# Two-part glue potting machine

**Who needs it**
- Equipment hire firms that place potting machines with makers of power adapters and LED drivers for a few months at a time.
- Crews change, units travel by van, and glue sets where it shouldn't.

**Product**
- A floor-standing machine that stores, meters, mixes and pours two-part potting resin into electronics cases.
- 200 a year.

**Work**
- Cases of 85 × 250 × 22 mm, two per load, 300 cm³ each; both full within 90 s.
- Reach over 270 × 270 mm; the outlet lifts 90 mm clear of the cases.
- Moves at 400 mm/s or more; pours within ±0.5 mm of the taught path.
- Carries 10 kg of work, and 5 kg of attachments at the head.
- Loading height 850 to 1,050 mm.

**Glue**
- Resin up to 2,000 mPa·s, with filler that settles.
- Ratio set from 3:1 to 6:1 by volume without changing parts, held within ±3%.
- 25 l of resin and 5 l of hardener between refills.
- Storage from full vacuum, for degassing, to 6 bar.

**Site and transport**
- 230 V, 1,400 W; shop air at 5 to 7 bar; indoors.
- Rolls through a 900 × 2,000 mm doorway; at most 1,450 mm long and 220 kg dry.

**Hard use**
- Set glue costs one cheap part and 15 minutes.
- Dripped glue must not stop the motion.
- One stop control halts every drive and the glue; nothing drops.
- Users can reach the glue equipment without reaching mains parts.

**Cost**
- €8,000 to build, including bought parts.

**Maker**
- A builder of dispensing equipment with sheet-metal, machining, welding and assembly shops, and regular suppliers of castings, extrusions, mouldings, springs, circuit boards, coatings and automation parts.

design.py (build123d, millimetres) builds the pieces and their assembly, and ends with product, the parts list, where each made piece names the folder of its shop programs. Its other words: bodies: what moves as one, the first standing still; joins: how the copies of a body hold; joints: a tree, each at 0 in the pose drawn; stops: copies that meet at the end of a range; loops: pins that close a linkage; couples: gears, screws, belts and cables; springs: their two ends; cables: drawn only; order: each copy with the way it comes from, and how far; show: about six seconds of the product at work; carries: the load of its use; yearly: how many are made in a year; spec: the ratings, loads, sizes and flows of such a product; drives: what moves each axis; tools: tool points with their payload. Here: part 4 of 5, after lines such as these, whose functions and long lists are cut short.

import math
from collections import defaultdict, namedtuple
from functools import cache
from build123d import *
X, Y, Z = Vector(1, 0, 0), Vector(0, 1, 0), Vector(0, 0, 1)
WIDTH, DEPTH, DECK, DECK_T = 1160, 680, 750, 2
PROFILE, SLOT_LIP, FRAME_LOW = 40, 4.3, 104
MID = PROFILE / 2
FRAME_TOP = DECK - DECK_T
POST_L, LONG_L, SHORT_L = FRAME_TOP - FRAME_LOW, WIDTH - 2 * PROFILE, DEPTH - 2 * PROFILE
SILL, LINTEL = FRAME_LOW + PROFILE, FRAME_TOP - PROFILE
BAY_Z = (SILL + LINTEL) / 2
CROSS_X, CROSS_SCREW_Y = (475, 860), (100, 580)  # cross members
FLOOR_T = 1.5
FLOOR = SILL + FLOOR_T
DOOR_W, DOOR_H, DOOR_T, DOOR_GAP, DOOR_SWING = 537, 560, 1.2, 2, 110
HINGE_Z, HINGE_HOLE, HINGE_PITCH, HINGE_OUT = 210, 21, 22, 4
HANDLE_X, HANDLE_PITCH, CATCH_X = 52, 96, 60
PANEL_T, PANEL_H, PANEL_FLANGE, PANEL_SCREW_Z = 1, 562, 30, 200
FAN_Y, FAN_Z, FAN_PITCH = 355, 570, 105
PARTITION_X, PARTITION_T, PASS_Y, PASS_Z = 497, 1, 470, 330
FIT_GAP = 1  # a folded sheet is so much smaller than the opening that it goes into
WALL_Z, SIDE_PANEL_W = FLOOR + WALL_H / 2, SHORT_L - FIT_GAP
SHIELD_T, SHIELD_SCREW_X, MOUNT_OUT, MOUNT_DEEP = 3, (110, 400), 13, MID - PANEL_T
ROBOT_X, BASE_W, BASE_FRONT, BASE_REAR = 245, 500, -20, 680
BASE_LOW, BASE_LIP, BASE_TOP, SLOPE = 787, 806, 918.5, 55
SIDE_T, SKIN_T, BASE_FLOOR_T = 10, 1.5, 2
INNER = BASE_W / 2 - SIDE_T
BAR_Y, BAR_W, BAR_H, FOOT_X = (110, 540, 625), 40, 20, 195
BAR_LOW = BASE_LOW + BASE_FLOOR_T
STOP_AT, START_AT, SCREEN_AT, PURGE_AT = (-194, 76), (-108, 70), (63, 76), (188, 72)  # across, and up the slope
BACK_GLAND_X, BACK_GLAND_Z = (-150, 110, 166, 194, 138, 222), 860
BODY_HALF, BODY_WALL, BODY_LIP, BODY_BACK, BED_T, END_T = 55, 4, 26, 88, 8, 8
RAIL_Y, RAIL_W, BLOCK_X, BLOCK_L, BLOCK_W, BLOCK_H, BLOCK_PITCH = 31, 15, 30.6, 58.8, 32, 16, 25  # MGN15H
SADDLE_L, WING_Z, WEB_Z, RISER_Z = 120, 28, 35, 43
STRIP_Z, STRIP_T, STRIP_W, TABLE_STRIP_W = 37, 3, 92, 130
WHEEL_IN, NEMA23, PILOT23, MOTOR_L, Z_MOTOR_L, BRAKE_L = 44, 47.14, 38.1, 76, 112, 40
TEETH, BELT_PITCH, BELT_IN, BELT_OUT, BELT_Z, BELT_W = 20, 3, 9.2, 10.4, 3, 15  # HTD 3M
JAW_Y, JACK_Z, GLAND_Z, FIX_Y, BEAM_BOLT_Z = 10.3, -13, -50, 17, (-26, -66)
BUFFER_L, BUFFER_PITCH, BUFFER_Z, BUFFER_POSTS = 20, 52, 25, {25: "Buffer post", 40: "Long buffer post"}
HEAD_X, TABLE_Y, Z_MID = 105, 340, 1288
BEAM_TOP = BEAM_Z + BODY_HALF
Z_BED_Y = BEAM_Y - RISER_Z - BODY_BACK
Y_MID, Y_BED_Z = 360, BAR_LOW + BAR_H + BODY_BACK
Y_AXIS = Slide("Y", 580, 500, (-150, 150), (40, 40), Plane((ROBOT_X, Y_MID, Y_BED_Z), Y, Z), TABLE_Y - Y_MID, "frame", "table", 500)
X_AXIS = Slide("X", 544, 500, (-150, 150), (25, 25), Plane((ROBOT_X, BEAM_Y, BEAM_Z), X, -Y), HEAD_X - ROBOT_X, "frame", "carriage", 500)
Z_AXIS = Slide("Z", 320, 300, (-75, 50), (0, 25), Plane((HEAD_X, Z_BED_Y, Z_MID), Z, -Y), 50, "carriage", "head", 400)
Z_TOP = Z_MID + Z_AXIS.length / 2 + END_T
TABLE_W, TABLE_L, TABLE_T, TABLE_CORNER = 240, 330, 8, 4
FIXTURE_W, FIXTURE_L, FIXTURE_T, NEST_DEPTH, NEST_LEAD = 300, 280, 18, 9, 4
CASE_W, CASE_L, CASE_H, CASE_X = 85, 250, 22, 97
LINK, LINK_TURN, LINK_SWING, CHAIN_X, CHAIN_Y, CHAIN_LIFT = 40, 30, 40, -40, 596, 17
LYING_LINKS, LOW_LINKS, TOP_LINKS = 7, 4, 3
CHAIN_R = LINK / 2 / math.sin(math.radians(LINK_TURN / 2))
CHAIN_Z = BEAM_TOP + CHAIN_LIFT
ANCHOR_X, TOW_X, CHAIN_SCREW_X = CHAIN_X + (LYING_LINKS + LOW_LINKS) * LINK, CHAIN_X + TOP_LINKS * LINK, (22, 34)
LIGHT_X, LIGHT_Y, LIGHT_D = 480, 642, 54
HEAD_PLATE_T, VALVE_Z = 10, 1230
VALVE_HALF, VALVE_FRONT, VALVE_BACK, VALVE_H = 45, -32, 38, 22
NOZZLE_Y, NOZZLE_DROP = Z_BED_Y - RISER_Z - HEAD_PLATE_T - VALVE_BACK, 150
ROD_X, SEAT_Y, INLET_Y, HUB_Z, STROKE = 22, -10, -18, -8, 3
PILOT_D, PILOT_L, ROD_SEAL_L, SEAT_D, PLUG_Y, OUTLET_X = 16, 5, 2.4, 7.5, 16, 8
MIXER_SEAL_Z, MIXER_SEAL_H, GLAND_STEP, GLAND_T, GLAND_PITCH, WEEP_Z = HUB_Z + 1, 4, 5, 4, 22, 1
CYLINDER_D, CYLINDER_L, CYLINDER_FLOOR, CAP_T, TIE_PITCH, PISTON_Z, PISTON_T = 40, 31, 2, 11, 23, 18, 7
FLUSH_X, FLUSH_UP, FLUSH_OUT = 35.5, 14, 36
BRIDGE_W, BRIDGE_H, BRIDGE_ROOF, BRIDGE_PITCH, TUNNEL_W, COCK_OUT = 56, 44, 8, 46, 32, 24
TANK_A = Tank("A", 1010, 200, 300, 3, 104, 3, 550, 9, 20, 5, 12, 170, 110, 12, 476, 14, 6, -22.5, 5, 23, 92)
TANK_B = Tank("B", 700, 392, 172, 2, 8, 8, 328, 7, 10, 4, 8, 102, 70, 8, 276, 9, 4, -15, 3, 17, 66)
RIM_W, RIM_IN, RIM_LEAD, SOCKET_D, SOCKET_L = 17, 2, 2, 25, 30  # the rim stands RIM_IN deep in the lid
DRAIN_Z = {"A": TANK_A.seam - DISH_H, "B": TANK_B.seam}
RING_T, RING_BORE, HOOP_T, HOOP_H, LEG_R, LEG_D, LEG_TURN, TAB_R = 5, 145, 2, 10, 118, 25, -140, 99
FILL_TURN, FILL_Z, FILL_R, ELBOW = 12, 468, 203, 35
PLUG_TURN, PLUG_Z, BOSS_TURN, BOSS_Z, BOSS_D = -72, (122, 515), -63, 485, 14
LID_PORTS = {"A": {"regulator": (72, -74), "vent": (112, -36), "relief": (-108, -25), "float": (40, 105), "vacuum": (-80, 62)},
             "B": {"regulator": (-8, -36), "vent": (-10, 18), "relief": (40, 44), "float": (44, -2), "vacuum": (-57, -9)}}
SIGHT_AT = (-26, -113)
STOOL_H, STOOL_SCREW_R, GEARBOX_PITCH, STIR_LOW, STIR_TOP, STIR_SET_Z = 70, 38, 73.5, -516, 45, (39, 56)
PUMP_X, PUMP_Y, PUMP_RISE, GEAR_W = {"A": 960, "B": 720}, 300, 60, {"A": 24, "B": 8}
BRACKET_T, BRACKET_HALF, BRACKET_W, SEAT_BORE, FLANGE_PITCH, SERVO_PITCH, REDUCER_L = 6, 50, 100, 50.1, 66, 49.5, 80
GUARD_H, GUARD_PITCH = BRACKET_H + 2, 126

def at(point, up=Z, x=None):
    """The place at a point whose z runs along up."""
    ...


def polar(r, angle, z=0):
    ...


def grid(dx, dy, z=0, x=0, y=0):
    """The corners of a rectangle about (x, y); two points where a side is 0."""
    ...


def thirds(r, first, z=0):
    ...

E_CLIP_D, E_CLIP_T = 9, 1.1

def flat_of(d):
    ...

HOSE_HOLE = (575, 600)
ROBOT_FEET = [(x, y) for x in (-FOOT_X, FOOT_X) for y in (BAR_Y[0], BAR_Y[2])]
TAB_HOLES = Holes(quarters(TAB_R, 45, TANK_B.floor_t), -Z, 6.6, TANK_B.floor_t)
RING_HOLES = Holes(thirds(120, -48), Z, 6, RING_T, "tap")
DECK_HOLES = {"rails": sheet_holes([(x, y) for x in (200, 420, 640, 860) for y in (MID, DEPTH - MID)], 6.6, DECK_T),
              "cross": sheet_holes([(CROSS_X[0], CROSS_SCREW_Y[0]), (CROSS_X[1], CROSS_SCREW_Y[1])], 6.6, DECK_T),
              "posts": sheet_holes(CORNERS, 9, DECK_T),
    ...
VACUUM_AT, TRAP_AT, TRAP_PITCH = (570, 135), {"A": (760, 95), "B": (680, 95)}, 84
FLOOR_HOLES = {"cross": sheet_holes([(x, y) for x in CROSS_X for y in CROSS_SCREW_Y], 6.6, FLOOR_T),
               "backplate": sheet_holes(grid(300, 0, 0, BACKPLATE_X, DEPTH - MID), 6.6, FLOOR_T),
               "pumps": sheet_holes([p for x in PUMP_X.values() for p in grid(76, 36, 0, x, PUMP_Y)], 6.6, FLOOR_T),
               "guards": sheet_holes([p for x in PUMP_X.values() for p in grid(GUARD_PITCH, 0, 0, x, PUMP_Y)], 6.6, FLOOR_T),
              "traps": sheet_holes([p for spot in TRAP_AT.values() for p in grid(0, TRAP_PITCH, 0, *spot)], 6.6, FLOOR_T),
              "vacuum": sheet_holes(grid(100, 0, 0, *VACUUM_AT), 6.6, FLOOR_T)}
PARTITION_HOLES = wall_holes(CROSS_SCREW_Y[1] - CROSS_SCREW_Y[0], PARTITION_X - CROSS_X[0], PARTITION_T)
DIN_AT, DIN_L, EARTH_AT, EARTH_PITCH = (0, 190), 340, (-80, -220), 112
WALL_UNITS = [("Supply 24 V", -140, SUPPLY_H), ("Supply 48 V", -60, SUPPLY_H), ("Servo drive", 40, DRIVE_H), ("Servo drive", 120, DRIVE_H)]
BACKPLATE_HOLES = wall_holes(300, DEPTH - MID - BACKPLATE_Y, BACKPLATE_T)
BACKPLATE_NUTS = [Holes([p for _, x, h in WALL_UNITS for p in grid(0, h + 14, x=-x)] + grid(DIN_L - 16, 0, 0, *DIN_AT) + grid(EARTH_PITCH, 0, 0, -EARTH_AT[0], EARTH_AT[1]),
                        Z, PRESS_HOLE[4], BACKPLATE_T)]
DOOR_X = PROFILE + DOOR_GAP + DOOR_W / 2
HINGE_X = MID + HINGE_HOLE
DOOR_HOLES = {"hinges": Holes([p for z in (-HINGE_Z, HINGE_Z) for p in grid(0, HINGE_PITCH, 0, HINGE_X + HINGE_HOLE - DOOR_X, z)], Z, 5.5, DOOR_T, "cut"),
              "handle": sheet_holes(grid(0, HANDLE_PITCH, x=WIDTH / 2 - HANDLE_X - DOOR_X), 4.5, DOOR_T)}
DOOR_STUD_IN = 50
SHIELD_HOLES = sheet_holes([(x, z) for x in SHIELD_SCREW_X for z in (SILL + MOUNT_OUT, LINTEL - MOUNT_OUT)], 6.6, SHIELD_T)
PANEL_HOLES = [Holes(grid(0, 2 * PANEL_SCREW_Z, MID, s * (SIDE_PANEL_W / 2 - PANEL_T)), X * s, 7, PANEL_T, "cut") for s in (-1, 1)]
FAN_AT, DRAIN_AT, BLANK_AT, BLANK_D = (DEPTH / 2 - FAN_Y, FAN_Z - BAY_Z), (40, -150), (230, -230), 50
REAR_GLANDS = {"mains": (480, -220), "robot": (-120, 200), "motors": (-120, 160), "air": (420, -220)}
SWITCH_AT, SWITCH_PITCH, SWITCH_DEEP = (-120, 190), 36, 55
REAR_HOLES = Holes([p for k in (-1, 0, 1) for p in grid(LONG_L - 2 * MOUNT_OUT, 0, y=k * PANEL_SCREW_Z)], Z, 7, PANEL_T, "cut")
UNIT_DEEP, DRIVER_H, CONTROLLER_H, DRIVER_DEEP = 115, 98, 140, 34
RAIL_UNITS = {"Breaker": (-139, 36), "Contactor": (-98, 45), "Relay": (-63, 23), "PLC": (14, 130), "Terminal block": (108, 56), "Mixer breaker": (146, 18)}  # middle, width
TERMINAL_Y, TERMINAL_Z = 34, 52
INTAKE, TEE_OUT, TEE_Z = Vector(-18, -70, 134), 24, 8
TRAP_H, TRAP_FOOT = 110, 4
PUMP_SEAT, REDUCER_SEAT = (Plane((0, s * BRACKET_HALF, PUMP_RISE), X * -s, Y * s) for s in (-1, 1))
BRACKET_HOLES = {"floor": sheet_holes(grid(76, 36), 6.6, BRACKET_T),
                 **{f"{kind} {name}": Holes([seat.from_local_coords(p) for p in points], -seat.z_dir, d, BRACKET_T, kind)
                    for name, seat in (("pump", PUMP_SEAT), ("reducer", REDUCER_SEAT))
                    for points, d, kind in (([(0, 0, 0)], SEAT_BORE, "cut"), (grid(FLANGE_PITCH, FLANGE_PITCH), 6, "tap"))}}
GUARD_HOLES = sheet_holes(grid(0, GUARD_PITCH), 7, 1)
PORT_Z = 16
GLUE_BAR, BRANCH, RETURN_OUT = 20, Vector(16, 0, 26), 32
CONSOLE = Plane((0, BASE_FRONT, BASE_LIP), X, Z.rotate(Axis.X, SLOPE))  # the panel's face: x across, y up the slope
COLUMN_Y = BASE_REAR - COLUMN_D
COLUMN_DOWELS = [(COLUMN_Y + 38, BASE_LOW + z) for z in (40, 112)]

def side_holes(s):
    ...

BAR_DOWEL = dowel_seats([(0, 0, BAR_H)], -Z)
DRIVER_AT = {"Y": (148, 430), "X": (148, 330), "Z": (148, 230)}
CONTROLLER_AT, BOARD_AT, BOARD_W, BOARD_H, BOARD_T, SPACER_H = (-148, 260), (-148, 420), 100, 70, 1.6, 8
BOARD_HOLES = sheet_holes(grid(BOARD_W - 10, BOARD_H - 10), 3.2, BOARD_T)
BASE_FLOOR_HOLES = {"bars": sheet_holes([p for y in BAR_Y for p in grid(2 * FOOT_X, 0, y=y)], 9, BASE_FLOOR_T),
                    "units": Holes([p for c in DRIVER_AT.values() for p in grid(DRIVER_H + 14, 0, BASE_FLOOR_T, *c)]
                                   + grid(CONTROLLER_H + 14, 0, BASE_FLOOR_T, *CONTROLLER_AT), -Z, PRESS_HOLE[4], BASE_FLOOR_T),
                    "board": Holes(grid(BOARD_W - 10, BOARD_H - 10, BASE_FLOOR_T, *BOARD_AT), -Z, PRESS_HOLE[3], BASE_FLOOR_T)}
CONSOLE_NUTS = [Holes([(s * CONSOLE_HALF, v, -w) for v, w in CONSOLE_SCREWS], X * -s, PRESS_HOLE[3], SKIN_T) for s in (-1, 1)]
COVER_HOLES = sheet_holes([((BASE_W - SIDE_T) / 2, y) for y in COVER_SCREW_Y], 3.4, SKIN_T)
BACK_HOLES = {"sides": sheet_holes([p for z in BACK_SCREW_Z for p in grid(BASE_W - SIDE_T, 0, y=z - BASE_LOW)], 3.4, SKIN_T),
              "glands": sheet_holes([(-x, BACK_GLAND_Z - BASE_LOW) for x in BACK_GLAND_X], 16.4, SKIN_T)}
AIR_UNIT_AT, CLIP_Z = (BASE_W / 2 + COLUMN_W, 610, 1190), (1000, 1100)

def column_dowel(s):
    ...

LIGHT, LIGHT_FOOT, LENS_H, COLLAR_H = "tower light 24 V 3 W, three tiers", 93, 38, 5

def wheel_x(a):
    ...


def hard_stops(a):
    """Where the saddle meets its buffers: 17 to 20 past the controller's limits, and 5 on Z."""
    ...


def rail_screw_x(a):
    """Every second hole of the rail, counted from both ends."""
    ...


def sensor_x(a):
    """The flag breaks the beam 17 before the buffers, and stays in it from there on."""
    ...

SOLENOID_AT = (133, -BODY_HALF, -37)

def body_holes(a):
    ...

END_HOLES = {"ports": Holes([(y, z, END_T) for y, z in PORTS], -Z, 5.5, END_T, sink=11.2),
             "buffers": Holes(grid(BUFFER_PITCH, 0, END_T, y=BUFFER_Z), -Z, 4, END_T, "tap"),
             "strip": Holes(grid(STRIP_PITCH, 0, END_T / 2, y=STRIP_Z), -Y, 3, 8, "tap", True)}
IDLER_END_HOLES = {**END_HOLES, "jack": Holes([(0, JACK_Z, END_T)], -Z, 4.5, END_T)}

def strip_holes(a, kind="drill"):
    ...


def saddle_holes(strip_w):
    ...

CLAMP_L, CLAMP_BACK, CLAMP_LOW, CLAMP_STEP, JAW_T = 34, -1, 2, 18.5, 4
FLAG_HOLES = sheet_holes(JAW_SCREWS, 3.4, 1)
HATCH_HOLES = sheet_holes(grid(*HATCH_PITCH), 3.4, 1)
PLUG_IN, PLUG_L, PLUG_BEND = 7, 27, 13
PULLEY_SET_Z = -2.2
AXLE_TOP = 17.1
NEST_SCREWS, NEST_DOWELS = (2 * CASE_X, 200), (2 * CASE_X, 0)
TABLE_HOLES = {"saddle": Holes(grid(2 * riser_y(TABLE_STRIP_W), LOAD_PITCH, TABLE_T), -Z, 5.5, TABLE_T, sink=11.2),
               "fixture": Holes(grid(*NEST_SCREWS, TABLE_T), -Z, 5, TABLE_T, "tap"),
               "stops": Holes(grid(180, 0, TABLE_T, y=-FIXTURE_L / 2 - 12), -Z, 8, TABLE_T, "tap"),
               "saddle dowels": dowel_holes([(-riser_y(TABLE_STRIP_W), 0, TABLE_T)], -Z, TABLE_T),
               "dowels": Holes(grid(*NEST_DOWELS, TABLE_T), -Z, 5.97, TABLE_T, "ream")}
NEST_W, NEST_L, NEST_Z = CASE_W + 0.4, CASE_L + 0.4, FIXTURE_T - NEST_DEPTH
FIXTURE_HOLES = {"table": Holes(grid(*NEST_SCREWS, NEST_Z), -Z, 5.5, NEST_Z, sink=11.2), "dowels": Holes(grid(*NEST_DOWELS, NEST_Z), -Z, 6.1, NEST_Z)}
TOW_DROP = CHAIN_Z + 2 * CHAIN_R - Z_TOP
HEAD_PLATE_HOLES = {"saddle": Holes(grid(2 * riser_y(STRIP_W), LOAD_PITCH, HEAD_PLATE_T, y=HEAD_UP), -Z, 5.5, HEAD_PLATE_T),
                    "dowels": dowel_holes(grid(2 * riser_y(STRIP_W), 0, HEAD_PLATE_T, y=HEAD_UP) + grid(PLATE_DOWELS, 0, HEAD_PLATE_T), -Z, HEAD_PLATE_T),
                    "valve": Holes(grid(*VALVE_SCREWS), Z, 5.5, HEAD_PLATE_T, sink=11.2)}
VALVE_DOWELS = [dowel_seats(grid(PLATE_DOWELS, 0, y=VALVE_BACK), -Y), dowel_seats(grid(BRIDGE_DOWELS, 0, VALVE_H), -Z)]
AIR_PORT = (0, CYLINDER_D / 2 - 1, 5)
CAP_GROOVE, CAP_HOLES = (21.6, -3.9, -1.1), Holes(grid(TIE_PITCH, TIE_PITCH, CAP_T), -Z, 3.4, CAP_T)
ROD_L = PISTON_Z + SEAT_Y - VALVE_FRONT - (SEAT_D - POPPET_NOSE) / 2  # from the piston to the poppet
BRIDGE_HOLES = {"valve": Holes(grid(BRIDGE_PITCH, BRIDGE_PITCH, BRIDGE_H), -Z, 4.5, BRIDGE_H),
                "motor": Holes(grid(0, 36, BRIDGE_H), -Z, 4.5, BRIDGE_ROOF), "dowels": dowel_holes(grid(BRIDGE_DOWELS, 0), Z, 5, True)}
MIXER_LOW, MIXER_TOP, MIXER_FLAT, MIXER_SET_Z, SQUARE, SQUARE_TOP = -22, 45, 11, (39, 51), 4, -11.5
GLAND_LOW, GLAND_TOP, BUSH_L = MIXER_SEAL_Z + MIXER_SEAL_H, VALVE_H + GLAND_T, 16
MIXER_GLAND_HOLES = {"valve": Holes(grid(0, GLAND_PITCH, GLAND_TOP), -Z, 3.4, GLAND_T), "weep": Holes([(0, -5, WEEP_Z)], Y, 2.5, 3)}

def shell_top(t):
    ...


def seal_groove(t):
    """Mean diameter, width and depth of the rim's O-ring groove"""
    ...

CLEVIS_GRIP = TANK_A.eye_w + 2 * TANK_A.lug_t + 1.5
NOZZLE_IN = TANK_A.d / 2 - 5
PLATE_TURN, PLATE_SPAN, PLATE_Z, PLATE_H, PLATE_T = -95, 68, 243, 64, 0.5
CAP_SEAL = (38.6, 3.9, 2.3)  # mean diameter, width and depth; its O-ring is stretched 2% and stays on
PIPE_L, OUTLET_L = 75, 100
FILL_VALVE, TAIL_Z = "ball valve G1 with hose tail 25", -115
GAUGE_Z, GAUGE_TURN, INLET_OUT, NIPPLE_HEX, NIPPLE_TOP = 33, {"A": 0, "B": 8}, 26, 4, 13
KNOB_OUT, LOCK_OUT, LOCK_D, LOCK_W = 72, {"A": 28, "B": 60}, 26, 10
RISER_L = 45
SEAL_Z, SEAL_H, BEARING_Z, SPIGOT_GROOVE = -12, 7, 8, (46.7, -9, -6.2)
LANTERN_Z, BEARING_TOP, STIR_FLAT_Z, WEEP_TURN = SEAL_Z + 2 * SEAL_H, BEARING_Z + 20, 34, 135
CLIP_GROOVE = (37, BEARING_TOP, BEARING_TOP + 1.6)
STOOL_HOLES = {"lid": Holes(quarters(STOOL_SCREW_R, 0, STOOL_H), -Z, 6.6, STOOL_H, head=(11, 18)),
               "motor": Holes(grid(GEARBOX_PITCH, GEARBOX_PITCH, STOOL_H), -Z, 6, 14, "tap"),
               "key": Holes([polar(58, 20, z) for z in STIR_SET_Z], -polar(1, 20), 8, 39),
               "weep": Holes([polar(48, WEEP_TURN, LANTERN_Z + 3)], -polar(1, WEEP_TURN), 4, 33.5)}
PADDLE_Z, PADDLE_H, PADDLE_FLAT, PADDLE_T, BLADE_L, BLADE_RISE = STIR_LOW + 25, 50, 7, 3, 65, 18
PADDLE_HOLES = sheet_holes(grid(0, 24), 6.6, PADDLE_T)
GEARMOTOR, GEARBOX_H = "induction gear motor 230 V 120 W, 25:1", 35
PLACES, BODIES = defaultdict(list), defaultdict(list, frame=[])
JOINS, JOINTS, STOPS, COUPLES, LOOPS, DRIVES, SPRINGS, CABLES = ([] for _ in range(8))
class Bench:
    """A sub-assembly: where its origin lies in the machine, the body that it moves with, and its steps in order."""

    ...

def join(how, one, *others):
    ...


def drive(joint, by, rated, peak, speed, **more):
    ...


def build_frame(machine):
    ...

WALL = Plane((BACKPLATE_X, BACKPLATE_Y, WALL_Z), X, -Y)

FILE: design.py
def build_walls(machine):
    machine.screw("Button screw M6x12", [(CROSS_X[1], y, FLOOR) for y in CROSS_SCREW_Y])
    back = machine.aside("control wall", at(WALL.origin, Y, -X))
    join("press", back.put("Backplate"), *back.nuts("Clinch nut M4", *BACKPLATE_NUTS))
    wall = Bench(back.name, WALL.location, steps=back.steps)
    top_hat = wall.put("Top-hat rail", Pos(*DIN_AT))
    wall.screw("Button screw M4x6", grid(DIN_L - 16, 0, 1, *DIN_AT))
    for name, (x, w) in RAIL_UNITS.items():
        join("clamp", wall.put(name, Pos(x, DIN_AT[1]), X, DIN_L / 2 - x + w), top_hat)
    for name, x, h in WALL_UNITS:
        wall.put(name, Pos(x, 0))
        wall.screw("Button screw M4x6", grid(0, h + 14, 2, x))
    wall.put("Earth bar", Pos(*EARTH_AT))
    wall.screw("Button screw M4x6", grid(EARTH_PITCH, 0, 2, *EARTH_AT))
    machine.take(back, Y, 220)
    machine.on(back.origin).fasten("Button screw M6x12", *BACKPLATE_HOLES)
    machine.on(back.origin).shim(BACKPLATE_HOLES, Z)
    side = machine.on(at((PARTITION_X, DEPTH / 2, WALL_Z), -X))
    side.put("Partition", way=X, travel=650)
    side.fasten("Button screw M6x12", *PARTITION_HOLES)
    side.shim(PARTITION_HOLES, Z)
    machine.put("Partition grommet", at((PARTITION_X, PASS_Y, PASS_Z), -X), travel=10)


def build_pump(machine, name):
    unit = machine.aside(f"pump set {name}", Pos(PUMP_X[name], PUMP_Y, FLOOR))
    shaft, rotor = f"pump {name}", f"servo {name}"
    unit.put("Pump bracket")
    front, rear, flat_up = unit.on(PUMP_SEAT.location), unit.on(REDUCER_SEAT.location), Rot(0, 0, 90)
    front.step([front.copy(f"Pump {name}"), front.copy(f"Pump {name} shaft", flat_up, shaft)])
    front.screw("Cap screw M6x40", grid(FLANGE_PITCH, FLANGE_PITCH, 32))
    for way, piece in ((X, "Return tee"), (-X, "Bypass valve")):
        port = front.on(at(way * 42 + Z * PORT_Z, way, Y))
        port.put(piece, travel=12)
        port.put("Hose tail", at(BRANCH, X), travel=12)
    front.put("Pressure switch", at((-16, 46, PORT_Z), Y), travel=12)
    coupling = front.on(Pos(0, 0, -59) * flat_up, shaft)
    coupling.put("Pump coupling", way=-Z, travel=70)
    gears = rear.step([rear.copy("Reducer input", flat_up, rotor), rear.copy("Reducer output", flat_up, shaft), rear.copy("Reducer case")])
    rear.screw("Cap screw M6x16", grid(FLANGE_PITCH, FLANGE_PITCH, 10))
    coupling.screw("Set screw M6x8", [(flat_of(12) + 8, 0, 15), (flat_of(14) + 8, 0, -15)], X)
    servo = rear.on(Pos(0, 0, REDUCER_L))
    motor = servo.step([servo.copy("Servo case"), servo.copy("Servo rotor", flat_up, rotor)])
    servo.screw("Cap screw M4x16", grid(SERVO_PITCH, SERVO_PITCH, 8))
    for body in (shaft, rotor):
        rear.joint(body, "hinge", body, (0, 0, 0), Z)
    COUPLES.append({"follows": rotor, "drive": shaft, "ratio": 10, "between": gears[:2], "unit": True})
    drive(shaft, motor, 6, 18, 1800)
    machine.take(unit, -Y, 420)
    machine.on(unit.origin).fasten("Cap screw M6x16", BRACKET_HOLES["floor"])
    machine.on(unit.origin).nuts("Nut M6", BRACKET_HOLES["floor"], FLOOR_T)
    guard = machine.on(unit.origin * Rot(0, 0, 90))
    guard.put("Coupling guard", travel=GUARD_H + 10)
    guard.fasten("Button screw M6x12", GUARD_HOLES)
    guard.nuts("Nut M6", GUARD_HOLES, FLOOR_T)


def fit_motor(body, a):
    """The motor goes in through the window in the body's back, with its pulley on."""
    wheel, rotor = wheel_x(a), f"{a.name} rotor"
    unit, kind = body.aside(f"{a.name} motor", Pos(wheel, 0, 0)), "Braked stepper" if a is Z_AXIS else "Stepper"
    motor = unit.step([unit.copy(kind + " case", Pos(0, 0, -BED_T)), unit.copy(kind + " rotor", Pos(0, 0, -BED_T), rotor)])
    unit.on(body=rotor).put("Pulley")
    unit.on(body=rotor).screw("Set screw M4x5", [(flat_of(8) + 5, 0, PULLEY_SET_Z)], X)
    body.take(unit, -Z, 112)
    body.screw("Cap screw M4x12", grid(NEMA23, NEMA23, -BED_T - 5, wheel), -Z)
    # On a pitch radius of 9.55: 1 N m running and 2 N m holding; on Z 1.5 and 3 N m, against 92 N of head and payload
    drive(a.name, motor, *((157, 314) if a is Z_AXIS else (105, 210)), a.speed, brake=a is Z_AXIS)


def dress_axis(robot, a):
    """Rails, idler, belt, saddle and covers of a linear axis whose body is in place."""
    bed, wheel, idler = Bench(robot.name, a.plane.location, a.on, robot.steps), wheel_x(a), f"{a.name} idler"
    car, buffers = bed.on(Pos(a.now, 0, 0), a.moves), []
    for y in (RAIL_Y, -RAIL_Y):
        bed.put("Z guide rail" if a is Z_AXIS else "Guide rail", Pos(0, y, 0))
        bed.screw("Cap screw M3x12", [(x, y, 5.5) for x in rail_screw_x(a)])
        for x in (-BLOCK_X, BLOCK_X):
            car.put("Guide block", Pos(x, y, 0), X, a.rail / 2 - a.now - x + 31)
    join("press", bed.put("Lead grommet", Pos(sensor_x(a), 0, -BED_T)), f"{a.name} body-1")
    bed.put("Home sensor", Pos(sensor_x(a), 0, 0))
    bed.screw("Button screw M3x8", grid(0, 8, 3, sensor_x(a) + 11))
    post = bed.on(Pos(-wheel, 0, 0))
    post.put("Tension block", Pos(0, 0, -BED_T), -X, 54)
    post.put("Idler axle")
    group = post.aside(idler + " with bearings")
    wheel_copy = group.on(body=idler).put("Idler")
    for z, way in ((4, -Z), (12, Z)):
        rings = group.step([group.copy("Idler bearing outer", Pos(0, 0, z), idler), group.copy("Idler bearing inner", Pos(0, 0, z))], way, 10)
        join("press", rings[0], wheel_copy)
        if way == -Z:
            group.put("Idler spacer", Pos(0, 0, 9))
    post.take(group, travel=30)
    post.put("Washer M5", Pos(0, 0, AXLE_TOP))
    post.screw("Cap screw M5x35", [(0, 0, AXLE_TOP + 1)])
    belt_copy = bed.lay(f"{a.name} belt", in_place="wound")  # an endless belt, slipped over both wheels before the idler is drawn back
    clamp = car.put("Belt clamp")
    car.put("Belt jaw", at((0, JAW_Y + JAW_T, 0), -Y), Z)
    flag = car.on(at((0, CLAMP_BACK, 0), -Y))
    flag.put("Home flag", way=Y)
    flag.fasten("Cap screw M3x16", FLAG_HOLES)
    holes = saddle_holes(TABLE_STRIP_W if a is Y_AXIS else STRIP_W)
    carrier = car.aside(f"{a.name} saddle with dowels")
    carrier.dowel(saddle_copy := carrier.put("Table saddle" if a is Y_AXIS else "Saddle"), holes["dowels"])
    car.take(carrier, travel=60)
    car.fasten("Cap screw M3x16", holes["blocks"])
    car.fasten("Cap screw M4x12", holes["clamp"])
    for way, piece, post_l in zip((-X, X), ("Idler end plate", "Z top plate" if a is Z_AXIS else "Motor end plate"), a.posts):
        end = bed.on(at(way * a.length / 2, way))
        plate = end.aside(f"{a.name} axis: {piece.lower()} with buffers")
        plate.put(piece)
        if post_l:
            plate.screw(BUFFER_POSTS[post_l], grid(BUFFER_PITCH, 0, y=BUFFER_Z), -Z)
        buffers.append(plate.screw("Buffer", grid(BUFFER_PITCH, 0, -post_l, y=BUFFER_Z), -Z)[0])
        if way == X:
            plate.put("Axis socket", Pos(0, GLAND_Z), -Z, 20)
        end.take(plate, Z, 130)
        end.fasten("Sunk screw M5x20", END_HOLES["ports"], clear=90)
        if way == -X:
            end.fasten("Cap screw M4x40", IDLER_END_HOLES["jack"])
        else:
            end.put("Angled axis plug" if a is Y_AXIS else "Axis plug", Pos(0, GLAND_Z, END_T), travel=30)
    cover = bed.on(Pos(0, 0, STRIP_Z))
    cover.put(f"{a.name} strip")
    cover.fasten("Button screw M3x8", strip_holes(a))
    bed.joint(a.name, "slide", a.moves, (a.now, 0, BLOCK_H), X, range=[x - a.now for x in a.travel])
    STOPS.extend({"joint": a.name, "at": x - a.now, "between": [saddle_copy, buffer]} for x, buffer in zip(hard_stops(a), buffers))
    for body, x in ((f"{a.name} rotor", wheel), (idler, -wheel)):
        bed.joint(body, "hinge", body, (x, 0, BELT_Z + BELT_W / 2), Z)
    pulley = next(c for c in BODIES[f"{a.name} rotor"] if c.startswith("Pulley"))
    COUPLES.append({"follows": f"{a.name} rotor", "drive": a.name, "ratio": -360 / (TEETH * BELT_PITCH), "between": [pulley, clamp], "belt": belt_copy})
    COUPLES.append({"follows": idler, "drive": f"{a.name} rotor", "ratio": 1, "between": [wheel_copy, pulley], "belt": belt_copy})


HEAD = Vector(HEAD_X, NOZZLE_Y, VALVE_Z)


def build_head():
    head = Bench("mixing head", Pos(HEAD), "head")
    valve, spindle = head.put("Valve body"), head.on(Rot(0, 0, -90), "mixer")
    head.dowel(valve, *VALVE_DOWELS)
    for name, s in (("A", -1), ("B", 1)):
        barrel, moving = head.on(at((s * ROD_X, VALVE_FRONT, 0), -Y)), f"valve {name}"
        barrel.put("O-ring 5x1.8", Pos(0, 0, -PILOT_L - ROD_SEAL_L / 2))
        cylinder = barrel.put("Valve cylinder")
        stem = barrel.aside(f"rod {name} with poppet", Pos(0, 0, PISTON_Z), moving)
        stem.put("Valve rod")
        poppet = stem.put("Valve poppet", at((0, 0, -ROD_L), -Z))
        barrel.take(stem, -Z, 110)
        spring = barrel.put("Valve spring", Pos(0, 0, CYLINDER_FLOOR))
        plunger = barrel.aside(f"piston {name} with seal", Pos(0, 0, PISTON_Z), moving)
        piston = plunger.put("Valve piston")
        plunger.put("O-ring 21.5x2", Pos(0, 0, PISTON_T / 2))
        barrel.take(plunger)
        barrel.on(body=moving).screw("Nut M4", [(0, 0, PISTON_Z + PISTON_T)])
        top = barrel.aside(f"cap {name} with seal", Pos(0, 0, CYLINDER_L))
        top.put(f"Valve cap {name}")
        top.put("O-ring 21.5x2", Pos(0, 0, sum(CAP_GROOVE[1:]) / 2), -Z)
        top.put("Air fitting", at(AIR_PORT, Y), travel=10)
        barrel.take(top)
        barrel.on(Pos(0, 0, CYLINDER_L)).fasten("Cap screw M3x50", CAP_HOLES)
        head.put("Chamber plug", at((s * ROD_X, PLUG_Y, 0), Y), travel=40)
        head.screw("Set screw M5x6", [(s * VALVE_HALF, 0, 0)], X * s)
        head.put("Flush check valve", at((s * FLUSH_X, 0, VALVE_H), Z, X * s), travel=10)
        barrel.joint(moving, "slide", moving, (0, 0, PISTON_Z), -Z, range=[0, STROKE])
        drive(moving, [cylinder, piston], 245, 245, 60)  # 5 bar on 491 mm2; the spring takes 84 to 135 N of it
        STOPS.extend([{"joint": moving, "at": 0, "between": [poppet, valve]}, {"joint": moving, "at": STROKE, "between": [piston, cylinder]}])
        SPRINGS.append({"copy": spring, "from": ["head", barrel.point((0, 0, CYLINDER_FLOOR))], "to": [moving, barrel.point((0, 0, PISTON_Z))]})
    for s in (-1, 1):
        cock = head.on(at((s * VALVE_HALF, INLET_Y, 0), X * s, Z * -s))
        cock.step([cock.copy("Inlet cock"), cock.copy("Cock lever")], travel=12)
        head.put("Hose elbow", at((s * (VALVE_HALF + COCK_OUT), INLET_Y - 14, 0), -Y), travel=10)
    head.put("Mixer seal", Pos(0, 0, MIXER_SEAL_Z))
    gland = head.aside("seal retainer with bush")
    join("press", gland.put("Seal retainer"), gland.put("Mixer bush", Pos(0, 0, GLAND_TOP - BUSH_L)))
    head.take(gland)
    head.fasten("Cap screw M3x12", MIXER_GLAND_HOLES["valve"])
    motor_group = head.aside("mixer drive", Pos(0, 0, VALVE_H))
    motor_group.put("Motor bridge")
    motor = motor_group.step([motor_group.copy("Mixer motor", Pos(0, 0, BRIDGE_H)), spindle.copy("Mixer motor rotor", Pos(0, 0, VALVE_H + BRIDGE_H))])
    motor_group.screw("Cap screw M4x12", grid(0, 36, BRIDGE_H - BRIDGE_ROOF), -Z)
    shaft = Bench(motor_group.name, spindle.origin, "mixer", motor_group.steps)
    shaft.put("Mixer coupling", way=-Z)
    shaft.put("Mixer shaft", way=-Z)
    shaft.screw("Set screw M4x5", [(flat_of(6) + 5, 0, z) for z in MIXER_SET_Z], X)
    head.take(motor_group)
    head.on(Pos(0, 0, VALVE_H)).fasten("Cap screw M4x50", BRIDGE_HOLES["valve"])
    head.step([spindle.copy("Mixing rotor"), head.copy("Mixing tube")], -Z, 20)
    head.put("Mixer nut", way=-Z, travel=NOZZLE_DROP)
    head.joint("mixer", "hinge", "mixer", (0, 0, VALVE_H + BRIDGE_H), Z)
    drive("mixer", motor, 0.18, 0.5, 18000)
    plate = head.on(at((0, VALVE_BACK + HEAD_PLATE_T, 0), -Y))
    plate.put("Head plate", way=-Z)
    plate.fasten("Sunk screw M5x20", HEAD_PLATE_HOLES["valve"])
    return head, plate.origin


def chain_links():
    """Body, first pin and direction of each link, from the anchor to the carriage."""
    half_turn = 180 // LINK_TURN
    turns = [180] * (LYING_LINKS + LOW_LINKS) + [180 - LINK_TURN * (k + 0.5) for k in range(half_turn)] + [0] * TOP_LINKS
    pin, links = Vector(ANCHOR_X, CHAIN_Y, CHAIN_Z), []
    for k, turn in enumerate(turns):
        links.append(("frame" if k < LYING_LINKS else f"chain link {k + 1}", pin, way := X.rotate(Axis.Y, -turn)))
        pin += way * LINK
    return links


def build_chain(robot):
    links = [robot.put("Chain anchor", Pos(ANCHOR_X, CHAIN_Y, CHAIN_Z))]
    robot.screw("Button screw M4x12", [(ANCHOR_X + x, CHAIN_Y, BEAM_TOP + 4) for x in CHAIN_SCREW_X])
    before, last_way = "frame", -X
    for body, pin, way in chain_links():
        links.append(robot.on(body=body).lay("Chain link", at(pin, way.cross(Y), way), in_place="opened"))
        if body == "frame":
            join("snap", *links[-2:])  # these links hinge too, but X never lifts them
        else:
            bent = round(way.get_angle(last_way))
            robot.on(body=before).joint(body, "hinge", body, pin, Y, range=[-LINK_SWING - bent, LINK_SWING - bent], limp=before != "frame")
        before, last_way = body, way
    tow = robot.on(Pos(TOW_X, CHAIN_Y, CHAIN_Z + 2 * CHAIN_R), "carriage")
    tow.lay("Chain tow", in_place="opened")
    tow.screw("Button screw M4x12", [(x, 0, 4 - TOW_DROP) for x in CHAIN_SCREW_X])
    LOOPS.append({"between": [before, "carriage"], "at": tow.origin.position, "axis": Y})


def build_base(base):
    for bar, y in zip(base.put("Base bar", [Pos(0, y, BAR_LOW) for y in BAR_Y]), BAR_Y[:2]):
        base.on(Pos(0, y, BAR_LOW)).dowel(bar, BAR_DOWEL)
    for s, hand in ((-1, "Left"), (1, "Right")):
        holes = side_holes(s)
        side = base.put(f"{hand} base side", way=X * s)
        base.fasten("Sunk screw M5x20", holes["bars"])
        join("press", side, *base.put("Dowel 6x16", [at((s * (INNER + 1), y, z), X * s) for y, z in COLUMN_DOWELS]))
        base.dowel(base.put(f"{hand} column", way=X * s), column_dowel(s))
        base.fasten("Cap screw M6x20", holes["column"])
    floor = base.aside("base floor with electronics", Pos(0, 0, BAR_LOW))
    tray = floor.on(Pos(0, 0, -BASE_FLOOR_T))
    join("press", tray.put("Base floor"), *tray.nuts("Clinch nut M4", BASE_FLOOR_HOLES["units"]), *tray.nuts("Clinch nut M3", BASE_FLOOR_HOLES["board"]))
    for piece, centre, h in [*[("Stepper driver", c, DRIVER_H) for c in DRIVER_AT.values()], ("Motion controller", CONTROLLER_AT, CONTROLLER_H)]:
        floor.put(piece, at(centre, Z, Y))
        floor.screw("Button screw M4x6", grid(h + 14, 0, 2, *centre))
    tray.put("Board spacer", [at(p) for p in BASE_FLOOR_HOLES["board"].points])
    board = floor.on(Pos(*BOARD_AT, SPACER_H))
    board.put("Output board")
    board.fasten("Button screw M3x6", BOARD_HOLES)
    base.take(floor, -Z, 50)
    base.screw("Button screw M8x20", grid(2 * FOOT_X, 0, BASE_LOW, y=BAR_Y[1]), -Z)
    base.put("Machine foot", [Pos(x, y, BASE_LOW) for x, y in ROBOT_FEET], -Z, 20)


def build_console(base):
    console = base.aside("console with controls", CONSOLE.location * Pos(FIT_GAP / 2, 0))
    inside = console.on(Rot(0, 180, 0))
    face = inside.put("Console")
    for holes in CONSOLE_NUTS:
        join("press", face, *inside.nuts("Clinch nut M3", holes))
    for piece, spot in (("Stop button", STOP_AT), ("Start button", START_AT), ("Purge button", PURGE_AT)):
        console.put(piece, Pos(*spot))
        console.put("Button nut", at((*spot, -SKIN_T), -Z))
    screen = console.step([console.copy(piece, Pos(*SCREEN_AT)) for piece in ("Screen case", "Screen glass")])
    join("snap", screen[0], face)
    join("glue", *screen)
    base.take(console, -Y, 90)
    for s in (-1, 1):
        base.fasten("Button screw M3x16", side_holes(s)["console"])
    base.put("Slotted shim", [at(p + X * SIDE_T, X, CONSOLE.z_dir) for p in side_holes(-1)["console"].points], CONSOLE.z_dir)
    back = base.aside("base back with glands", at((0, BASE_REAR, BASE_LOW), Y, -X))
    back.put("Base back")
    back.glands(BACK_HOLES["glands"].points, SKIN_T)
    base.take(back, Y, 20)
    Bench(base.name, back.origin, steps=base.steps).fasten("Button screw M3x8", BACK_HOLES["sides"])


TABLE_Z = Y_BED_Z + RISER_Z
BARREL_AT, SOLENOID_SPOT = Vector(HEAD_X, Z_BED_Y - 8, Z_TOP), Z_AXIS.plane.location * at(SOLENOID_AT, -Y, -X)


def build_robot():
    robot = Bench("robot")
    base = robot.on(Pos(ROBOT_X, 0, 0))
    build_base(base)
    for a, way, screw in ((Y_AXIS, Z, "Cap screw M5x16"), (X_AXIS, Z, "Cap screw M8x20"), (Z_AXIS, -Y, "Cap screw M5x16")):
        bed, holes = robot.on(a.plane.location, a.on), body_holes(a)["fix"]
        body = bed.aside(f"{a.name} axis")
        body.put(f"{a.name} body")
        if a is not X_AXIS:
            fit_motor(body, a)
        robot.take(body, way, 120)
        bed.screw(screw, [Vector(p) + holes.along * BODY_WALL for p in holes.points], holes.along, 2 * BODY_HALF)
        if a is X_AXIS:  # its motor stands over one of the beam's screws
            fit_motor(bed, a)
        dress_axis(robot, a)
        if a is Y_AXIS:
            for s, spot in ((1, Pos(0, 0, BASE_TOP)), (-1, at((0, 0, BASE_TOP + SKIN_T), -Z, -X))):
                base.lay("Top cover", spot, path=[[s * 1.35, 0, 0], [0, DEPTH, 0]])
                base.screw("Button screw M3x8", [(s * x, y, BASE_TOP + z) for x, y, z in COVER_HOLES.points])
        else:
            hatch = bed.on(at((wheel_x(a), 0, -BODY_BACK), -Z))
            hatch.put("Motor hatch" if a is X_AXIS else "Brake hood")
            hatch.fasten("Button screw M3x6", HATCH_HOLES)
    build_console(base)
    head, plate = build_head()
    robot.take(head, -Y, 30)
    robot.on(plate, "head").fasten("Cap screw M5x20", HEAD_PLATE_HOLES["saddle"])
    solenoid = robot.on(SOLENOID_SPOT, "carriage")
    solenoid.step([solenoid.copy("Solenoid valve"), solenoid.copy("Solenoid coil")])
    solenoid.screw("Button screw M3x8", grid(0, 32, 3))
    barrel = robot.on(Pos(BARREL_AT), "carriage")
    barrel.step([barrel.copy("Flush barrel"), barrel.copy("Barrel cap")])
    build_chain(robot)
    light = robot.on(Pos(LIGHT_X, LIGHT_Y, BEAM_TOP))
    light.step([light.copy("Light base")] + [light.copy(f"{colour} lens", Pos(0, 0, LIGHT_FOOT + k * (LENS_H + COLLAR_H))) for k, colour in enumerate(("Green", "Amber", "Red"))])
    air = base.on(Pos(AIR_UNIT_AT))
    air.put("Air unit", way=X)
    air.screw("Button screw M4x6", grid(0, 56, x=2), X)
    for z in CLIP_Z:
        clip = base.on(at((BASE_W / 2 + 13, COLUMN_Y, z), -Y))
        clip.put("Cable clip")
        clip.screw("Button screw M4x6", [(0, 0, 2)])
    table = robot.on(Pos(ROBOT_X, TABLE_Y, TABLE_Z), "table")
    top = table.aside("table with dowels")
    join("press", top.put("Table"), *top.put("Dowel 6x16", [Pos(p) for p in grid(*NEST_DOWELS)], travel=20))
    table.take(top, travel=60)
    table.fasten("Sunk screw M5x20", TABLE_HOLES["saddle"])
    table.fasten("Button screw M8x8", TABLE_HOLES["stops"])
    fixture = table.on(Pos(0, 0, TABLE_T))
    nest = fixture.put("Fixture", travel=30)
    fixture.reached(-Y * DEPTH).fasten("Sunk screw M5x16", FIXTURE_HOLES["table"], clear=FIXTURE_T)
    for p in grid(2 * CASE_X, 0, NEST_Z):
        join("rests", fixture.step([fixture.copy("Work case", Pos(p)), fixture.copy("Work potting", Pos(p))], travel=20)[0], nest)
    return robot

def build_stirrer(top):
    """top: the bench of the large lid, with its origin on the lid's upper face."""
    stool = top.aside("stirrer housing with bearings")
    housing = stool.put("Stirrer housing")
    for spot in (Pos(0, 0, SEAL_Z), at((0, 0, LANTERN_Z), -Z)):  # back to back: the lower lip holds pressure, the upper one vacuum
        join("press", stool.put("Stirrer seal", spot, Z, 85), housing)
    stool.put("Lantern ring", travel=75)
    rings = [stool.step([stool.copy("Stirrer bearing outer", spot), stool.copy("Stirrer bearing inner", spot, "stirrer")], travel=70)
             for spot in (Pos(0, 0, BEARING_Z), Pos(0, 0, BEARING_Z + 10))]
    join("snap", stool.put("Circlip", Pos(0, 0, CLIP_GROOVE[1])), housing)
    stool.put("O-ring 46.5x2", Pos(0, 0, sum(SPIGOT_GROOVE[1:]) / 2), -Z)
    top.take(stool)
    top.fasten("Cap screw M6x60", STOOL_HOLES["lid"])
    turning = top.on(Rot(0, 0, 20), "stirrer")
    shaft = turning.put("Stirrer shaft", way=-Z, travel=70)
    for outer, inner in rings:
        join("press", outer, housing)
        join("press", inner, shaft)
    turning.put("Stirrer sleeve")
    motor = top.step([top.copy("Stirrer motor", Pos(0, 0, STOOL_H)), turning.copy("Stirrer motor shaft", Pos(0, 0, STOOL_H))])
    top.screw("Cap screw M6x45", grid(GEARBOX_PITCH, GEARBOX_PITCH, STOOL_H + GEARBOX_H), clear=125)
    turning.screw("Set screw M6x8", [(flat_of(15) + 8, 0, z) for z in STIR_SET_Z], X)
    paddle = turning.on(at((PADDLE_FLAT, 0, PADDLE_Z), X))
    paddle.put("Paddle")
    paddle.fasten("Cap screw M6x16", PADDLE_HOLES)
    top.joint("stirrer", "hinge", "stirrer", (0, 0, BEARING_Z + 10), Z)
    drive("stirrer", motor, 15, 17, 336)


def dress_lid(t, tank):
    top, ports = tank.aside(f"lid {t.name} with fittings", Pos(0, 0, t.rim + t.lid_t)), LID_PORTS[t.name]
    top.put(f"Lid {t.name}", Pos(0, 0, -t.lid_t))
    top.put("Union nipple", Pos(*ports["regulator"]))
    top.put(f"Float switch {t.name}", Pos(*ports["float"], -t.lid_t), -Z, 12)
    for port, pieces in (("vent", ("Vent cock", "Vent lever")), ("relief", ("Relief valve", "Relief cap")), ("vacuum", ("Tube cock", "Tube cock knob"))):
        if port in ports:
            raised = port == ("relief" if t is TANK_B else "vacuum")
            if raised:
                top.put("Port riser", Pos(*ports[port]))
            parts = top.step([top.copy(piece, Pos(*ports[port], RISER_L * raised)) for piece in pieces])
            if port == "relief":
                join("press", *parts)
    if t is TANK_A:
        build_stirrer(top)
    gauge, knob = top.on(at(ports["regulator"], Z, polar(1, GAUGE_TURN[t.name]))), -X if t is TANK_A else X
    gauge.step([gauge.copy(f"Regulator {t.name}"), gauge.copy(f"Gauge dial {t.name}", at((0, -38, GAUGE_Z), -Y)),
                gauge.copy(f"Lock ring {t.name}", at(knob * LOCK_OUT[t.name] + Z * GAUGE_Z, knob))], travel=12)
    if t is TANK_A:
        cap = top.aside("filler cap with seal", Pos(*SIGHT_AT))
        cap.put("Filler cap")
        cap.put("O-ring 34x3", Pos(0, 0, CAP_SEAL[2] / 2), -Z)
        top.take(cap)
    return top


DOORWAY = (-Z * 100, -Y * DEPTH)  # from under the deck, out through the front


def build_tank(machine, t):
    tank = machine.aside(f"tank {t.name}", Pos(t.x, t.y, DECK))
    wall = tank.put(f"Shell {t.name}")
    join("weld", wall, tank.put(f"Rim {t.name}", Pos(0, 0, shell_top(t))))  # all TIG
    forks, gap = [tank.on(at(polar(t.bolt_r, a, t.pin_z), Z, polar(1, a))) for a in (t.turn + 90 * k for k in range(4))], (t.eye_w + 1) / 2
    for fork in forks:
        pad = fork.put(f"Lug pad {t.name}", Location((-t.bolt_r, 0, -t.pad_h / 2), (0, 0, -t.pad_span / 2)), X)
        join("weld", pad, wall, *fork.put(f"Lug {t.name}", [at((0, y, 0), -Y) for y in (-gap, gap + t.lug_t)], X))
    bottom = tank.put(f"Bottom {t.name}", Pos(0, 0, DRAIN_Z["A"] if t is TANK_A else 0), -Z)
    join("weld", bottom, wall, tank.put("Weld socket", at((0, 0, DRAIN_Z[t.name]), -Z)))
    if t is TANK_A:
        legs = tank.put("Tank leg", [at(p + Z * RING_T, Z, p) for p in thirds(LEG_R, LEG_TURN)], -Z)
        join("weld", bottom, *legs)
        foot = tank.aside("ring foot with hoop")
        join("weld", foot.put("Ring foot"), foot.put("Foot hoop", Pos(0, 0, RING_T)), *legs)
        tank.take(foot, -Z)
        join("weld", wall, tank.put("Probe boss", at(polar(NOZZLE_IN, BOSS_TURN, BOSS_Z), polar(1, BOSS_TURN))))
        plugs = [at(polar(NOZZLE_IN, PLUG_TURN, z), polar(1, PLUG_TURN)) for z in PLUG_Z]
        join("weld", wall, *tank.put("Weld socket", plugs), tank.put("Fill nozzle", at(polar(NOZZLE_IN, FILL_TURN, FILL_Z), polar(1, FILL_TURN))))
        tank.put("Port plug", [spot * Pos(0, 0, SOCKET_L) for spot in plugs])
    else:
        join("glue", tank.put("Rating plate", at((0, 0, PLATE_Z), Z, polar(1, PLATE_TURN)), polar(1, PLATE_TURN + PLATE_SPAN / 2)), wall)
    for fork in forks:
        fork.put(f"Swing bolt {t.name}", way=X)
        pivot = fork.on(at((0, gap + t.lug_t, 0), Y, -X))
        pin = pivot.put("Clevis pin" if t is TANK_A else "Rivet 8x18", travel=36)
        if t is TANK_A:
            join("snap", pivot.put(f"E-clip {E_CLIP_D}", Pos(0, 0, -CLEVIS_GRIP - E_CLIP_T), -X, 20), pin)
    mean, _, depth = seal_groove(t)
    tank.put(f"O-ring {mean - t.cord}x{t.cord}", Pos(0, 0, t.rim + RIM_IN - depth / 2))
    tank.take(dress_lid(t, tank), travel=t.rim - DRAIN_Z[t.name])
    for fork in forks:  # with its nut two turns back a bolt swings down, and the lid lifts off; they are listed as fixed
        fork.put(f"Eye nut {t.name}", Pos(0, 0, t.rim + t.lid_t - t.pin_z) * Rot(0, 0, 30), travel=2 * t.bolt)
    machine.take(tank)
    stand = machine.on(tank.origin)
    if t is TANK_A:
        stand.on(Pos(0, 0, -DECK_T)).reached(*DOORWAY).fasten("Button screw M6x8", RING_HOLES)
    else:
        stand.fasten("Cap screw M6x20", TAB_HOLES)
        stand.reached(*DOORWAY).nuts("Nut M6", TAB_HOLES, DECK_T)
    outlet = stand.on(at((0, 0, DRAIN_Z[t.name] - SOCKET_L), -Z))
    if t is TANK_A:
        outlet.reached(*DOORWAY).put("Outlet pipe", travel=50)
        outlet = outlet.on(Pos(0, 0, PIPE_L))
        elbow = stand.on(at(polar(FILL_R, FILL_TURN, FILL_Z), Z, polar(1, FILL_TURN)))
        elbow.put("Fill elbow", way=X)
        valve = elbow.step([elbow.copy(piece, Pos(0, 0, -ELBOW)) for piece in ("Fill valve", "Fill lever")], -Z)[0]
        tail = stand.on(Pos(polar(FILL_R, FILL_TURN, FILL_Z - ELBOW + TAIL_Z)))
        clip = tail.put("Hose clamp", Pos(0, 0, -24), -Z)
        hose = tail.put("Suction hose", way=-Z, travel=40)
        join("clamp", clip, hose)
        join("press", hose, valve)  # the hose is stretched over a barbed tail
    outlet.reached(*DOORWAY).put("Outlet valve", travel=12)
    return outlet.point((0, 0, OUTLET_L))


REAR_PANEL = Plane((WIDTH / 2, DEPTH, BAY_Z), X, -Y)
LEFT_PANEL, RIGHT_PANEL = (Plane((x, PROFILE + SIDE_PANEL_W / 2, BAY_Z), Y * s, X * s) for x, s in ((0, 1), (WIDTH, -1)))


def build_skin(machine):
    for post, x, way in (("Post-4", PROFILE, X), ("Post-3", WIDTH - PROFILE, -X)):
        machine.mounts(post, [(x, DEPTH - MID, BAY_Z + k * PANEL_SCREW_Z) for k in (-1, 0, 1)], way)
    for rail, z, way in (("Long rail-1", SILL, Z), ("Long rail-3", LINTEL, -Z)):
        machine.mounts(rail, [(x, MID, z) for x in SHIELD_SCREW_X], way)
    for piece, plane in (("Left panel", LEFT_PANEL), ("Right panel", RIGHT_PANEL), ("Rear panel", REAR_PANEL)):
        side = machine.aside(piece.lower() + " with fittings", plane.location)
        side.earth(side.put(piece), Pos(-135, -200, PANEL_T))
        if plane is LEFT_PANEL:
            side.put("Main switch", Pos(*SWITCH_AT, PANEL_T))
            side.put("Main switch knob", at(SWITCH_AT, -Z))
            side.screw("Button screw M4x12", grid(SWITCH_PITCH, SWITCH_PITCH, -3, *SWITCH_AT), -Z)
        if plane is RIGHT_PANEL:
            side.put("Blanking grommet", Pos(*BLANK_AT), -Z, 10)
            side.put("Drain grommet", Pos(*DRAIN_AT), travel=10)
            side.put("Fan", Pos(*FAN_AT, PANEL_T))
            side.put("Fan guard", at(FAN_AT, -Z))
            side.screw("Button screw M4x12", grid(FAN_PITCH, FAN_PITCH, -2, *FAN_AT), -Z)
        if plane is REAR_PANEL:
            for use, (x, y) in REAR_GLANDS.items():
                side.on(Rot(180, 0, 0)).glands([(x, -y)], PANEL_T, "Air inlet" if use == "air" else "Gland M16")
        machine.take(side, -plane.z_dir, 32)
        if plane is REAR_PANEL:
            machine.on(plane.location).fasten("Button screw M6x12", REAR_HOLES)
        else:
            machine.on(plane.location).reached(plane.z_dir * 30, Z * POST_L).fasten("Button screw M6x12", *PANEL_HOLES)
            machine.on(plane.location).shim(PANEL_HOLES, Y)


def build_doors(machine):
    for s, name in ((1, "left door"), (-1, "right door")):
        middle = Vector(WIDTH / 2 + s * (DOOR_X - WIDTH / 2), 0, BAY_Z)
        hinges = [at(middle + (s * (HINGE_X - DOOR_X), 0, z), -Y, X * s) for z in (-HINGE_Z, HINGE_Z)]
        latch = machine.on(at((WIDTH / 2 - s * CATCH_X, MID, LINTEL), -Z))
        catch = latch.put("Magnet catch")
        latch.screw("Cap screw M5x20", grid(32, 0, 12))
        door = machine.aside(name + " with fittings", at(middle, Y, X * s), name)
        leaf = door.put("Door")
        door.earth(leaf, Pos(DOOR_STUD_IN - DOOR_W / 2, 0, DOOR_T))
        door.put("Bow handle", at((WIDTH / 2 - HANDLE_X - DOOR_X, 0, 0), -Z))
        door.fasten("Button screw M4x10", DOOR_HOLES["handle"])
        for spot in hinges:
            door.step([machine.copy("Hinge door leaf", spot, name), machine.copy("Hinge post leaf", spot)], -Z)
        door.screw("Button screw M5x10", [p - Z * 2 for p in DOOR_HOLES["hinges"].points], -Z)
        door.nuts("Nut M5", DOOR_HOLES["hinges"])
        machine.take(door, -Y, 30)
        for spot in hinges:
            machine.on(spot).screw("Button screw M5x10", grid(0, HINGE_PITCH, 2, -HINGE_HOLE))
        # The magnet keeps the door shut; open, it has no stop and stays where the hand leaves it
        machine.joint(name, "hinge", name, hinges[1].position - Y * HINGE_OUT, Z * -s, range=[0, DOOR_SWING], holds_by="hand")
        STOPS.append({"joint": name, "at": 0, "between": [leaf, catch]})


def build_machine():
    machine = Bench("machine")
    build_frame(machine)
    build_walls(machine)
    for name in PUMP_X:
        build_pump(machine, name)
    machine.put("Vacuum pump", Pos(*VACUUM_AT, FLOOR), -Y, 400)
    machine.put("Intake tee", Pos(INTAKE + (*VACUUM_AT, FLOOR)))
    machine.screw("Cap screw M6x16", grid(100, 0, FLOOR + 6, *VACUUM_AT))
    for spot in TRAP_AT.values():
        machine.put("Vacuum trap", Pos(*spot, FLOOR))
        machine.screw("Cap screw M6x16", grid(0, TRAP_PITCH, FLOOR + TRAP_FOOT, *spot))
    for use in ("vacuum", "traps"):
        machine.on(Pos(0, 0, SILL)).nuts("Nut M6", FLOOR_HOLES[use])
    build_skin(machine)
    deck = machine.on(Pos(0, 0, FRAME_TOP))
    sheet = deck.aside("deck with stud")
    sheet.earth(sheet.put("Deck"), at((400, 360, 0), -Z))
    machine.take(sheet)
    deck.fasten("Button screw M6x12", DECK_HOLES["rails"], DECK_HOLES["cross"])
    deck.fasten("Button screw M8x16", DECK_HOLES["posts"])
    deck.put("Deck grommet", Pos(*HOSE_HOLE), travel=10)
    machine.take(build_robot())
    deck.reached(-Z * (PROFILE + 10), -Y * DEPTH).fasten("Button screw M8x16", DECK_HOLES["robot"])
    outlets = {t.name: build_tank(machine, t) for t in (TANK_B, TANK_A)}
    shield = machine.on(at((0, MID, 0), -Y))
    shield.put("Mains shield", travel=30)
    shield.fasten("Button screw M6x12", SHIELD_HOLES, clear=20)
    build_doors(machine)
    return machine.steps, outlets


ORDER, OUTLETS = build_machine()


# ---------------------------------------------------------------- cables and hoses

Via = namedtuple("Via", "point way body", defaults=(None, "frame"))
LEAD, EARTH_WIRE, CLEAR_TUBE, AIR_TUBE = "black rubber", "#9fb52a plastic", "#cfcfcb plastic", "#8d8d8d plastic"
MAINS_SPLIT = (70, 260, 490)


def cable(d, finish, *route):
    """A point without a direction takes the mean of the runs before and after it."""
    vias = [v if isinstance(v, Via) else Via(v) for v in route]
    points = [Vector(v.point) for v in vias]
    runs = [Vector(), *[(b - a).normalized() for a, b in zip(points, points[1:])], Vector()]
    CABLES.append({"d": d, "finish": finish, "through": [[v.body, points[k], (v.way or runs[k] + runs[k + 1]).normalized()] for k, v in enumerate(vias)]})


def straight(start, way, length, body="frame"):
    return [Via(Vector(start), way, body), Via(Vector(start) + way * length, way, body)]


def back(route):
    return [Via(v.point, v.way and -v.way, v.body) if isinstance(v, Via) else v for v in reversed(route)]


def terminal(unit, across=0, row=-1):
    """Out of a terminal of a unit on the top-hat rail."""
    return straight(WALL.from_local_coords((RAIL_UNITS[unit][0] + across, DIN_AT[1] + row * TERMINAL_Y, TERMINAL_Z)), -Y, 30)


def unit_terminal(k, up):
    return straight(WALL.from_local_coords((WALL_UNITS[k][1], up, UNIT_DEEP + 10)), -Y, 6)


def jumper(d, a, b, finish=LEAD):
    middle = (a[-1].point + b[-1].point) / 2
    cable(d, finish, *a, (middle.X, min(a[-1].point.Y, b[-1].point.Y) - 24, middle.Z), *back(b))


def partition(k):
    return straight((PARTITION_X - 25, PASS_Y - 18 + 12 * (k % 4), PASS_Z - 18 + 12 * (k // 4)), X, 50)


def deck_hole(dx, dy):
    return straight((HOSE_HOLE[0] + dx, HOSE_HOLE[1] + dy, DECK - 70), Z, 90)


def rear_gland(name):
    return straight(REAR_PANEL.from_local_coords((*REAR_GLANDS[name], 20)), Y, 52)


def base_gland(k):
    return straight((ROBOT_X + BACK_GLAND_X[k], BASE_REAR - 20, BACK_GLAND_Z), Y, 52)


def base_terminal(centre, dx):
    return straight((ROBOT_X + centre[0] + dx, centre[1], BAR_LOW + DRIVER_DEEP + 10), Z, 5)


# The output board's keyed sockets: x along its rear edge; the input lies in the middle of its front edge
BOARD_OUTPUTS, BOARD_EDGE = {"brake": -30, "head": -12, "light": 22}, 28


def board_terminal(x, y=BOARD_EDGE):
    return straight((ROBOT_X + BOARD_AT[0] + x, BOARD_AT[1] + y, BAR_LOW + SPACER_H + BOARD_T), Z, 16)


def under_table(y):
    """From the left bay of the base, under the Y body, to the right bay."""
    return [(ROBOT_X - 78, y, 850), (ROBOT_X - 66, y, 815), *straight((ROBOT_X - 48, y, BAR_LOW + 10), X, 100), (ROBOT_X + 74, y, 815), (ROBOT_X + 92, y, 852)]


def motor_plug(a):
    """Into the plug on the axis's end plate."""
    face = a.plane.from_local_coords((a.length / 2 + END_T, 0, GLAND_Z))
    start, out = (face + Y * PLUG_BEND, X) if a is Y_AXIS else (face, a.plane.x_dir)
    return back(straight(start + out * PLUG_L, out, 6, a.on))


def through_chain(lane):
    """Up through the clips on the right column, over the beam's end and along one of the chain's four lanes."""
    clip = Vector(ROBOT_X + BASE_W / 2 + 47, COLUMN_Y - 1, CLIP_Z[0] - 15) + polar(4.8, 90 * lane - 135)
    side = Y * 7 * (lane - 1.5)
    return [*straight(clip, Z, 130), side + (578, 570, 1210), side + (568, 584, 1305), *straight(side + (520, 590, CHAIN_Z), -X, 60),
            *[Via(pin + way * LINK / 2 + side, way, body) for body, pin, way in chain_links()],
            Via(side + (TOW_X + 44, CHAIN_Y, CHAIN_Z + 2 * CHAIN_R), X, "carriage")]


def lid_port(t, port, up):
    return Vector(t.x, t.y, DECK + t.rim + t.lid_t + up) + LID_PORTS[t.name][port]


def wire_cabinet():
    switch = LEFT_PANEL.from_local_coords((*SWITCH_AT, PANEL_T))
    cable(9, LEAD, (1420, 690, 5), (1300, 730, 20), (1130, 750, 150), *back(rear_gland("mains")), (960, 590, 260), (620, 480, 310),
          *back(partition(0)), (330, 400, 340), MAINS_SPLIT, Via(switch + (SWITCH_DEEP / 2, 0, -26), Z))
    cable(7, LEAD, Via(switch + (SWITCH_DEEP, 0, 12), X), (100, 300, 610), *back(terminal("Breaker", -9)))
    jumper(5, terminal("Breaker", 0, 1), terminal("Contactor", -10, 1))
    jumper(5, terminal("Breaker", 9), unit_terminal(0, 85))
    jumper(5, terminal("Contactor", -14), unit_terminal(1, 85))
    jumper(5, terminal("Contactor", 2, 1), terminal("Relay", -4, 1))
    jumper(5, unit_terminal(0, 60), terminal("Terminal block", -22))
    jumper(4, terminal("Terminal block", -10, 1), terminal("PLC", 50, 1))
    jumper(3, terminal("Terminal block", 10, 1), terminal("Contactor", 15, 1), "red plastic")
    jumper(3, terminal("PLC", -30, 1), terminal("Relay", 6, 1))
    jumper(4, unit_terminal(0, 10), terminal("Mixer breaker"))
    jumper(4, terminal("Mixer breaker", 0, 1), terminal("Contactor", 9, 1))
    jumper(4, terminal("Contactor", 7), terminal("Terminal block", -12))
    cable(7, LEAD, *terminal("Terminal block", 4), (385, 440, 520), (440, 465, 400), *partition(10), (570, 560, 470), *deck_hole(11, 24), (580, 600, 880), *through_chain(1),
          Via((200, 560, 1480), None, "carriage"), Via((232, 470, 1465), None, "carriage"), Via((225, 370, 1435), None, "carriage"),
          Via((180, 312, 1428), None, "carriage"), Via((122, 340, 1420), None, "head"), Via(HEAD + (0, 10, VALVE_H + BRIDGE_H + 81), -Z, "head"))
    cable(3, LEAD, *terminal("Terminal block", -22, 1), (345, 485, 560), (440, 490, 400), *partition(15), (1020, 470, 500), Via((WIDTH - 26, FAN_Y + 56, FAN_Z - 40), X))
    cable(6, LEAD, *terminal("Relay", -5), (300, 420, 520), (420, 430, 360), *partition(4), (570, 380, 300), Via((VACUUM_AT[0], VACUUM_AT[1] + 80, FLOOR + 55), -Y))
    for k, name in ((2, "A"), (3, "B")):
        x, z, servo_y = PUMP_X[name], FLOOR + PUMP_RISE, PUMP_Y + BRACKET_HALF + REDUCER_L
        jumper(5, terminal("Contactor", 14 * (k - 2)), unit_terminal(k, 60))
        jumper(4, terminal("PLC", 12 * k), unit_terminal(k, 35))
        for j, (d, y) in enumerate(((7, 70), (5, 92))):
            cable(d, LEAD, *unit_terminal(k, -30 - 25 * j), (425, 440, 360 - 15 * j), *partition(k - 1 + 4 * j), (x - 60, servo_y + y, z + 105), Via((x, servo_y + y, z + 42), -Z))
        cable(4, LEAD, *terminal("PLC", -20 - 12 * k), (330, 425, 520), (430, 440, 380), *partition(6 + k), (x - 90, 340, z + 160),
              Via((x - 16, PUMP_Y - BRACKET_HALF - PORT_Z, z + 91), -Z))
    cable(7, LEAD, *terminal("Relay", 5), (310, 425, 540), (425, 450, 380), *partition(11), (580, 540, 480), *deck_hole(18, -6), (680, 570, 820), (900, 440, 900),
          (945, 420, 1250), (965, 380, 1420), (1030, 290, 1465), Via((TANK_A.x + 55, TANK_A.y + 24, 1465), -Y))
    for k, (t, y) in enumerate(((TANK_A, 400), (TANK_B, 520))):
        top = lid_port(t, "float", 10 - t.lid_t)
        cable(4, LEAD, *terminal("PLC", -12 * k), (350, 430, 530), (435, 450, 390), *partition(12 + k), (575, 520, 480), *deck_hole(8 - 8 * k, -19),
              (top.X - 60, y + 50, 900), (top.X + 50, y, top.Z), *back(straight(top, Z, 25)))
    cable(4, LEAD, *terminal("PLC", 12), (360, 435, 530), (440, 460, 390), *partition(14), (565, 530, 480), *deck_hole(-8, -18), (580, 590, 1120), Via(AIR_UNIT + (40, -12, -12), -X))
